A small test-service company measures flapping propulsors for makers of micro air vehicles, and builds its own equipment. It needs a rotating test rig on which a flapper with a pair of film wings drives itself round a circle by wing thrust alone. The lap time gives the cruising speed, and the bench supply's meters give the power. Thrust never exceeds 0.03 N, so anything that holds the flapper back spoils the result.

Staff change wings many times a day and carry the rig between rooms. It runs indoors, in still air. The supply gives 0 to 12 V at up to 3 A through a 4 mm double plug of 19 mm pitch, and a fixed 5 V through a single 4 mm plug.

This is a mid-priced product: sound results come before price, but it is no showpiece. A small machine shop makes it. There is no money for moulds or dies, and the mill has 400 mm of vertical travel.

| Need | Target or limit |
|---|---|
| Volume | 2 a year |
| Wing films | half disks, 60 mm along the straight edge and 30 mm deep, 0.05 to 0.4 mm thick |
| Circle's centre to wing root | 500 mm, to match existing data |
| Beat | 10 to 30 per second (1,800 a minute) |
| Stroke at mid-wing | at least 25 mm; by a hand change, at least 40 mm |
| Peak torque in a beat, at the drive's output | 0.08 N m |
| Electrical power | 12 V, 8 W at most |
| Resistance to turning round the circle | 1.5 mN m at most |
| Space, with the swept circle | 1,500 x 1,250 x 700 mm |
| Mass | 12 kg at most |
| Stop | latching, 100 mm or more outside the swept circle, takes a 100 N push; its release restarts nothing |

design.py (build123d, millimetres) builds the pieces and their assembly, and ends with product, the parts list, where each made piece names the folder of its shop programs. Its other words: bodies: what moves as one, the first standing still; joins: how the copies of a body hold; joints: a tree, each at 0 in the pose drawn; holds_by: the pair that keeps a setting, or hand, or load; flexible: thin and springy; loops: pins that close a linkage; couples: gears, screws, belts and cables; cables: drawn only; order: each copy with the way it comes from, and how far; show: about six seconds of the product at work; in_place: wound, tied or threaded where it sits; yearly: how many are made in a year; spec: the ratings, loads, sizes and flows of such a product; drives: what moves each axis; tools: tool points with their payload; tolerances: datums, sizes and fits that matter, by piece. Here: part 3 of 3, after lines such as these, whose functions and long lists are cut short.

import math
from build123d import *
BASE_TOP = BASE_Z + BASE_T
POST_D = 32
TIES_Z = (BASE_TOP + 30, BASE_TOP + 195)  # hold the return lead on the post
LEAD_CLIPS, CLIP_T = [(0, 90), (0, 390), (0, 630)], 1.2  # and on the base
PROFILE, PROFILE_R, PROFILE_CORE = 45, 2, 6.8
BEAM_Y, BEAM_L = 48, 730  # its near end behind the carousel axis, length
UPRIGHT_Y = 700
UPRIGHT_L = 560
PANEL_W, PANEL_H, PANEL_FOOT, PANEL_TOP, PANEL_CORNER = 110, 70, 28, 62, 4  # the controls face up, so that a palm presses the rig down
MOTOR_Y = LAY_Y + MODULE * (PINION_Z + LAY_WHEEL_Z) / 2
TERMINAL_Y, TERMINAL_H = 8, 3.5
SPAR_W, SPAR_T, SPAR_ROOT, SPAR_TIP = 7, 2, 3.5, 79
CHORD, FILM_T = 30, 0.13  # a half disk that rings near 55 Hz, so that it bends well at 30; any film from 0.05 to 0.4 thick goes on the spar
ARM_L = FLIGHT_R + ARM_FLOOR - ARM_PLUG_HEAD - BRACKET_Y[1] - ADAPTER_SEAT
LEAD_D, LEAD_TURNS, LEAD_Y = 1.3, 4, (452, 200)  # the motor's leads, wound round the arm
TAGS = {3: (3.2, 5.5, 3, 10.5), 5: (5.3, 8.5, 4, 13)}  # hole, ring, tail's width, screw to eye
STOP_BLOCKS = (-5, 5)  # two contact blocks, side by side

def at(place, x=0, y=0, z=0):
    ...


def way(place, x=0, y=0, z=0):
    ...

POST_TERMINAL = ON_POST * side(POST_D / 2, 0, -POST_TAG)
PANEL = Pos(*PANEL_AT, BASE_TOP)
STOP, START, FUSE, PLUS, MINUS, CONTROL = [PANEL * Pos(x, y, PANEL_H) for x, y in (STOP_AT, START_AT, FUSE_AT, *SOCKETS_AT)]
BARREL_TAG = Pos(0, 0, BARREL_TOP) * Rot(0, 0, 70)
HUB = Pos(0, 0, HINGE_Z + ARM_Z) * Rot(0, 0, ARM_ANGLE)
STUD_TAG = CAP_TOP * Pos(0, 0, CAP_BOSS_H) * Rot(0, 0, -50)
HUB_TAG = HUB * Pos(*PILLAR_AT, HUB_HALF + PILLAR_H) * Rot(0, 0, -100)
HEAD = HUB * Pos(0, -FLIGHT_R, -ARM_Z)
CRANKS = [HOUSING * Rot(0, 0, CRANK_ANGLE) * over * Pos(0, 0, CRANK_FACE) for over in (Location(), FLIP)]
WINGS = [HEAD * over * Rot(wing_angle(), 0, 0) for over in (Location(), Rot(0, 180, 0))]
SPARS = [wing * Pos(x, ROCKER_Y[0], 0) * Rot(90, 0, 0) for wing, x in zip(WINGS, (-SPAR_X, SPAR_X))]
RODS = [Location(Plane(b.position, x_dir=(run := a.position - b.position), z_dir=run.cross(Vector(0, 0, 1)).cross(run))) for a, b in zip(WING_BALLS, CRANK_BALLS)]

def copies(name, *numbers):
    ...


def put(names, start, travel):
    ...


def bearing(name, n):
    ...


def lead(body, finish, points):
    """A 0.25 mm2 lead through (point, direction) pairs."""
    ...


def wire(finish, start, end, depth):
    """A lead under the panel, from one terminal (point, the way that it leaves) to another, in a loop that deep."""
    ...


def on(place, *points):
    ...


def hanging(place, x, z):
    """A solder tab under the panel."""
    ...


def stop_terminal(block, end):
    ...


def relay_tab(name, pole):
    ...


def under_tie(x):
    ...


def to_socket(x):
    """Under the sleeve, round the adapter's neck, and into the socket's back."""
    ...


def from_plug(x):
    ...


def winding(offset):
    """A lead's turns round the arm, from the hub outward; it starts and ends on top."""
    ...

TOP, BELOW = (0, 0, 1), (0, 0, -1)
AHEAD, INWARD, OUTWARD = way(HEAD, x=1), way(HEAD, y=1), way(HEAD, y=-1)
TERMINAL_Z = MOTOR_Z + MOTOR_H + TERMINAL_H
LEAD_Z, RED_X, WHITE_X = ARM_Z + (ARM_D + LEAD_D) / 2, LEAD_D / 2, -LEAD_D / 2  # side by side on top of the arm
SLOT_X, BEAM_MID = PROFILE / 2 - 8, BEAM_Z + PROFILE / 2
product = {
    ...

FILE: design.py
    # The middle of a wing, where the thrust acts; the rig carries no load but its wings.
    "tools": [{"on": "Spar-1", "at": at(SPARS[0], y=SPAR_TIP - CHORD), "payload_kg": 0}],
    # Motor rail: 0 to 12 V from a 3 A bench supply, which sets the beat and meters the power. No driver, brake, encoder or sensor.
    # 30 beats a second take 10 V and 0.2 A as drawn, and 10.6 V and 0.32 A with the thickest films on the long throw.
    # Blocked, the motor draws up to 2.5 A: from 6.5 V the fuse blows, and at any voltage its own PTC protector cuts it back.
    # Plus: red socket, fuse, stop button, relay, red lead in the gantry's slots, barrel, spring, needle, stud, red lead round the arm, plug, motor.
    # Return: motor, plug, white lead round the arm, pillar, hub, contact screw, plunger, spring, centre shaft, post, green lead, black socket.
    # Both rotating contacts are a silver dome on a silver disc, with a trace of contact grease; the ceramic balls pass no current.
    # Control rail: 5 V, 0.2 A from the supply's fixed output: yellow socket, the stop's second contact, start button, coil, black socket.
    # The relay holds itself in across the start button. After a stop the arm coasts, and the wings stay still until start is pressed again.
    "cables": [
        wire("red plastic", hanging(PLUS, 0, -19), hanging(FUSE, 3, -28), 8),
        lead("stand", "red plastic", [hanging(FUSE, -3, -28)] + on(STOP, ((21, -22, -37), (-1, -1, -0.3)), ((10, -28, -39), (-1, 0, 0)), ((STOP_BLOCKS[1], -20, -39), (0, 1, 0)), ((STOP_BLOCKS[1], -14, -39), (0, 1, 0)))),
        wire("red plastic", stop_terminal(1, 1), relay_tab("common", 1), 16),
        lead("stand", "red plastic", [relay_tab("open", 1), (at(PANEL, 32, 56, 4), (1, 0, -0.2))] + [
            ((PROFILE + 20, UPRIGHT_Y + 33, BASE_TOP + 2), (1, -0.4, 0)), ((PROFILE + 36, UPRIGHT_Y + 15, BASE_TOP + 8), (0, -1, 0.4)),
            ((PROFILE + 26, UPRIGHT_Y, BASE_TOP + 24), (-0.6, 0, 1)), ((PROFILE + SLOT_X, UPRIGHT_Y, BASE_TOP + 60), TOP), ((PROFILE + SLOT_X, UPRIGHT_Y, BEAM_MID - 50), TOP),
            ((PROFILE + 24, UPRIGHT_Y, BEAM_MID - 18), (0.6, 0, 1)), ((PROFILE + 30, UPRIGHT_Y - 16, BEAM_MID), (0, -1, 0)), ((PROFILE + 12, UPRIGHT_Y - 31, BEAM_MID), (-1, 0, 0)),
            ((26, UPRIGHT_Y - 42, BEAM_MID), (-1, -1, 0)), ((SLOT_X, UPRIGHT_Y - 80, BEAM_MID), (0, -1, 0)), ((SLOT_X, BEAM_Y, BEAM_MID), (0, -1, 0)),
        ] + on(BARREL_TAG, ((TAGS[5][3], 0, 1), (-1, 0, 0)))),
        lead("stand", "green plastic", on(POST_TERMINAL, ((TAGS[3][3], 0, 1), (1, 0, 0))) + [
            *[(((POST_D + LEAD_D) / 2, 0, z), BELOW) for z in reversed(TIES_Z)], ((POST_D / 2 + 1, 20, BASE_TOP + 2), (-0.2, 1, 0)),
            *[((x, y, BASE_TOP + CLIP_T + LEAD_D / 2), (0, 1, 0)) for x, y in LEAD_CLIPS],
        ] + on(PANEL, ((PANEL_W / 2 + 8, 20, 4), (0, 1, 0.2))) + on(MINUS, ((0, 0, -19), TOP))),
        lead("stand", "yellow plastic", [hanging(CONTROL, 0, -19)] + on(PANEL, ((30, 9, 38), (-1, -0.2, 0))) + on(
            STOP, ((10, -29, -33), (-1, 0, 0)), ((STOP_BLOCKS[0], -21, -39), (0, 1, 0)), ((STOP_BLOCKS[0], -14, -39), (0, 1, 0)))),
        lead("stand", "yellow plastic", [stop_terminal(0, 1)] + on(STOP, ((STOP_BLOCKS[0], 21, -39), (0, 1, 0)), ((8, 31, -35), (1, 0, 0))) + on(START, ((-2.5, 0, -23), TOP))),
        wire("yellow plastic", hanging(START, -2.5, -23), relay_tab("common", 0), 14),
        wire("yellow plastic", hanging(START, 2.5, -23), relay_tab("open", 0), 10),
        wire("yellow plastic", relay_tab("open", 0), relay_tab("coil", 0), 7),
        wire("black plastic", relay_tab("coil", 1), hanging(MINUS, 0, -19), 12),
        lead("arm", "red plastic", on(STUD_TAG, ((TAGS[3][3], 0, 1), (1, 0, 0))) + on(HUB, ((7, -21, 15), (-0.4, -1, -0.7))) + under_tie(RED_X) + winding(0) + to_socket(RED_X)),
        lead("arm", "white plastic", on(HUB_TAG, ((TAGS[3][3], 0, 1), (1, 0, 0))) + on(HUB, ((-8, -20, 19), (0.5, -1, -1))) + under_tie(WHITE_X) + winding(-4) + to_socket(WHITE_X)),
        lead("arm", "red plastic", from_plug(RED_X) + on(
            HEAD, ((-20, 116, 14), (0, -0.4, 1)), ((-16, 102, 38), (0.4, -0.5, 1)), ((-7, 90, TERMINAL_Z + 2), (1, -1, 0)), ((-1.2, MOTOR_Y - TERMINAL_Y - 0.8, TERMINAL_Z - 1), (1, -0.3, -0.5)))),
        lead("arm", "white plastic", from_plug(WHITE_X) + on(
            HEAD, ((-21, 118, 14), (0, -0.4, 1)), ((-13, 106, 42), (0.2, -0.2, 1)), ((-4, 108, TERMINAL_Z + 7), (1, -0.5, 0)), ((0, MOTOR_Y + TERMINAL_Y + 0.8, TERMINAL_Z), (0, -0.3, -1)))),
    ],
    "order": [
        put("Base plate-1", TOP, 20),
        *[step for n in (1, 2, 3, 4) for step in (
            {"group": f"foot {n}", "steps": [put([f"Foot base-{n}", f"Foot stud-{n}"], TOP, 10), put(f"Foot nut-{n}", TOP, 30)]}, put(f"@foot {n}", BELOW, 25))],
        put(copies("Upright dowel", 1, 2), TOP, 15),
        put("Keel-1", BELOW, 10),
        put(copies("Keel screw", 1, 2, 3, 4, 5, 6), BELOW, 55),
        put(["Post-1", "Upright-1"], TOP, 20),
        put(copies("Base screw", 1, 2), BELOW, 70),
        put("Slot nut-1", TOP, UPRIGHT_L),
        put("Slot nut-3", TOP, 100),
        put("Gusset-1", (0, -1, 0), 20),
        put("Gusset screw-1", TOP, 40),
        put("Gusset screw-2", (0, -1, 0), 40),
        {"group": "panel", "steps": [
            put("Terminal panel-1", TOP, 10),
            put(["Plus socket-1", "Minus socket-1", "Control socket-1", *copies("Socket contact", 1, 2, 3), "Fuse holder-1"], TOP, 35),
            put(["Stop button body-1", "Stop button head-1", "Start button body-1", "Start button head-1"], TOP, 35),
            put([*copies("Socket nut", 1, 2, 3), "Fuse holder nut-1", "Stop button nut-1", "Start button nut-1"], BELOW, 30),
            put("Stop button contacts-1", BELOW, 15), put("Relay-1", (0, 1, 0), 70), put(copies("Relay screw", 1, 2), (0, 1, 0), 70)]},
        put("@panel", TOP, 20),
        put(copies("Panel screw", 1, 2), TOP, 25),
        put("Solder tag-3", (1, 0, 0), 10),
        put("Terminal screw-1", (1, 0, 0), 15),
        {"group": "spindle", "steps": [
            put("Centre shaft-1", TOP, 10), put(bearing("Hub", 1), TOP, 45), put("Bearing spacer-1", TOP, 40), put(bearing("Hub", 2), TOP, 20),
            put("Shaft nut-1", TOP, 10)]},
        # The hub slides over the bearings by hand, and hangs by its shoulder on the upper outer ring.
        {"group": "hub", "steps": [put("Hub-1", TOP, 10), put("@spindle", BELOW, 55), put("Circlip-1", BELOW, 35)]},
        put("@hub", TOP, 30),
        put("Shaft set screw-1", (0, 1, 0), 15),
        # The return contact goes in, and comes out for cleaning, through the well in the hub's top.
        {"group": "plunger", "steps": [put("Contact plunger-1", TOP, 10), put("Contact rivet-2", TOP, 5)]},
        {"group": "contact screw", "steps": [put("Contact screw-1", TOP, 10), put("Contact disc-2", BELOW, 5)]},
        put("Contact spring-2", TOP, 65),
        put("@plunger", TOP, 50),
        put("@contact screw", TOP, 35),
        {"group": "arm", "steps": [
            put("Arm-1", TOP, 10), put("Arm plug-1", INWARD, 45), put("Arm adapter-1", OUTWARD, 45), put("Adapter dowel-1", TOP, 16),
            put("Arm sleeve-1", INWARD, ARM_L + 10), put(copies("Arm screw", 1, 2), BELOW, 15),
            put(copies("Bracket dowel", 1, 2), OUTWARD, 8), put("Head bracket-1", OUTWARD, 10), put("Bracket bolt-1", OUTWARD, 25)]},
        put("@arm", OUTWARD, 55),
        put(["Hub dowel-1", "Arm set screw-1", "Terminal pillar-1"], TOP, 25),
        # Disc, tag and lead are soldered to the stud before it goes into the acetal.
        {"group": "stud", "steps": [put("Contact stud-1", TOP, 10), put("Contact disc-1", TOP, 5), put("Solder tag-1", BELOW, 10)]},
        {"group": "cap", "steps": [put("Hub cap-1", TOP, 10), put("@stud", TOP, 10)]},
        put("@cap", TOP, 20),
        put(copies("Cap screw", 1, 2), TOP, 15),
        put("Solder tag-2", TOP, 5),
        put("Terminal screw-2", TOP, 10),
        {"put": ["Arm tie-1"], "in_place": "tied"},
        # The lower bearing is pushed onto the bare shaft by its inner ring, then into the housing by its flange.
        # The upper one goes in under a sleeve that bears on both rings, with the housing and the shaft's foot on a stepped anvil.
        # The wheel would cover the lower flange, so it goes on last, with the shaft's top on the anvil: no force passes through the balls.
        {"group": "crankshaft", "steps": [put("Crankshaft-1", TOP, 10), put(bearing("Crank", 1), TOP, 18)]},
        {"group": "crank housing", "steps": [put("Crank housing-1", TOP, 10), put("@crankshaft", BELOW, 18), put(bearing("Crank", 2), TOP, 12)]},
        {"group": "layshaft", "steps": [put("Layshaft-1", TOP, 10), put("Lay wheel-1", TOP, 12)]},
        # The flange centres the motor's boss, so it goes on before the pinion, which is pressed flush with the shaft's end.
        {"group": "motor", "steps": [put(["Motor-1", "Motor shaft-1"], TOP, 10), put("Motor flange-1", BELOW, 12), put("Pinion-1", BELOW, 8), put("Capacitor-1", TOP, 5)]},
        {"group": "motor plate", "steps": [
            put("Motor plate-1", TOP, 10), put(bearing("Lay", 2), BELOW, 8), put(copies("Dowel", 1, 2), BELOW, 10),
            put("@motor", TOP, 15), put(copies("Motor screw", 1, 2), BELOW, 12)]},
        *[{"group": f"rocker {n}", "steps": [put(f"Rocker-{n}", TOP, 10), put(f"Hinge bush-{2 * n - 1}", way(wing, x=-1), 6), put(f"Hinge bush-{2 * n}", way(wing, x=1), 10)]}
          for n, wing in enumerate(WINGS, 1)],
        # The oiled pin slides through the leading eye and the bushes, and is pressed into the trailing eye, which lies on the anvil.
        {"group": "hinge", "steps": [put("Hinge fork-1", TOP, 10), put(copies("Fork dowel", 1, 2), TOP, 6), put("@rocker 1", TOP, 10), put("@rocker 2", BELOW, 10), put("Hinge pin-1", AHEAD, 30)]},
        *[{"group": f"rod {n}", "steps": [
            put(f"Rod-{n}", TOP, 10), put([f"Link socket-{n}", f"Link ball-{n}"], way(rod, x=-1), 10), put([f"Link socket-{n + 2}", f"Link ball-{n + 2}"], way(rod, x=1), 10)]}
          for n, rod in enumerate(RODS, 1)],
        {"group": "head", "steps": [
            put("Chassis-1", TOP, 10), put(bearing("Lay", 1), TOP, 5), put("@crank housing", TOP, 20), put(copies("Housing screw", 1, 2), TOP, 8),
            put("Crank wheel-1", BELOW, 16), put("@layshaft", TOP, 16),
            put("Lay gear-1", BELOW, 12), put("Gear set screw-1", AHEAD, 12), put("@motor plate", TOP, 16), put(copies("Chassis screw", 1, 2), BELOW, 12),
            put("@hinge", BELOW, 10), put(copies("Fork screw", 1, 2), TOP, 10),
            put("Gear cover-1", BELOW, 16), put(copies("Cover screw", 1, 2, 3, 4), BELOW, 12),
            put("Crank-1", TOP, 10), put("Crank-2", BELOW, 10), put(copies("Crank set screw", 1, 2), way(CRANKS[0], x=1), 15),
            put("@rod 1", TOP, 10), put("@rod 2", BELOW, 10), put("Crank pin-1", TOP, 12), put("Crank pin-2", BELOW, 12),
            *[put(f"Ball screw-{n}", way(wing, z=1), 12) for n, wing in enumerate(WINGS, 1)]]},
        put("@head", OUTWARD, 20),
        put(copies("Bracket screw", 1, 2), TOP, 12),
        put(["Motor socket-1", "Motor plug-1"], BELOW, 10),
        {"group": "contact", "steps": [
            put("Contact plate-1", TOP, 10), put("Contact bush-1", TOP, 20), put("Bush nut-1", BELOW, 12), put("Contact barrel-1", BELOW, 30), put("Barrel sleeve-1", BELOW, 35)]},
        {"group": "beam", "steps": [
            put("Beam-1", TOP, 10), put("Slot nut-2", (0, 1, 0), 100), put("Slot nut-5", (0, -1, 0), 90), put("Slot nut-4", (0, -1, 0), 50),
            put("@contact", BELOW, 15), put(copies("Plate screw", 1, 2), BELOW, 25)]},
        put("@beam", (-1, 0, 0), 30),
        put("Beam screw-1", (-1, 0, 0), 80),
        put("Gusset-2", (-1, 0, 1), 20),
        put("Gusset screw-3", TOP, 40),
        put("Gusset screw-4", (-1, 0, 0), 40),
        # The contact plate is shifted in its slots until the needle stands on the middle of the disc.
        {"group": "needle", "steps": [put("Contact needle-1", TOP, 10), put("Contact rivet-1", BELOW, 5)]},
        put("@needle", TOP, 90),
        put("Contact spring-1", TOP, 30),
        put("Barrel tag-1", TOP, 5),
        put("Barrel screw-1", TOP, 12),
        put(copies("Slot clip", 1, 2, 3, 4), (1, 0, 0), 10),
        put(copies("Lead clip", 1, 2, 3), TOP, 10),
        {"put": copies("Cable tie", 1, 2), "in_place": "tied"},
        *[step for n, spar in enumerate(SPARS, 1) for step in (
            {"group": f"wing {n}", "steps": [put(f"Spar-{n}", TOP, 10), put(f"Wing film-{n}", way(spar, z=-1), 5)]},
            put(f"@wing {n}", way(spar, z=1), 10), put(f"Spar clamp-{n}", way(spar, z=1), 5), put(copies("Spar screw", 2 * n - 1, 2 * n), way(spar, z=1), 12))],
        # The arm is the level: it swings to the low side, and the feet there are screwed out until it rests wherever it is left.
    ],
    "show": [
        {"move": {"crank": 720}, "seconds": 1.5, "steady": True},
        {"move": {"crank": 4320, "carousel": 360}, "seconds": 5, "steady": True},
    ],
    "spec": {
        "grams": 9000, "volts": 12, "watts": 8, "rpm": 1800,
        "work": [{"drive": "crank", "by": "motor", "out": f"{name} wing", "travel": 35} for name in ("upper", "lower")],
        "loads": [{"joint": "crank", "newton_metres": 0.08}],  # the peak within a beat, with the thickest films on the long throw at full speed
    },
}
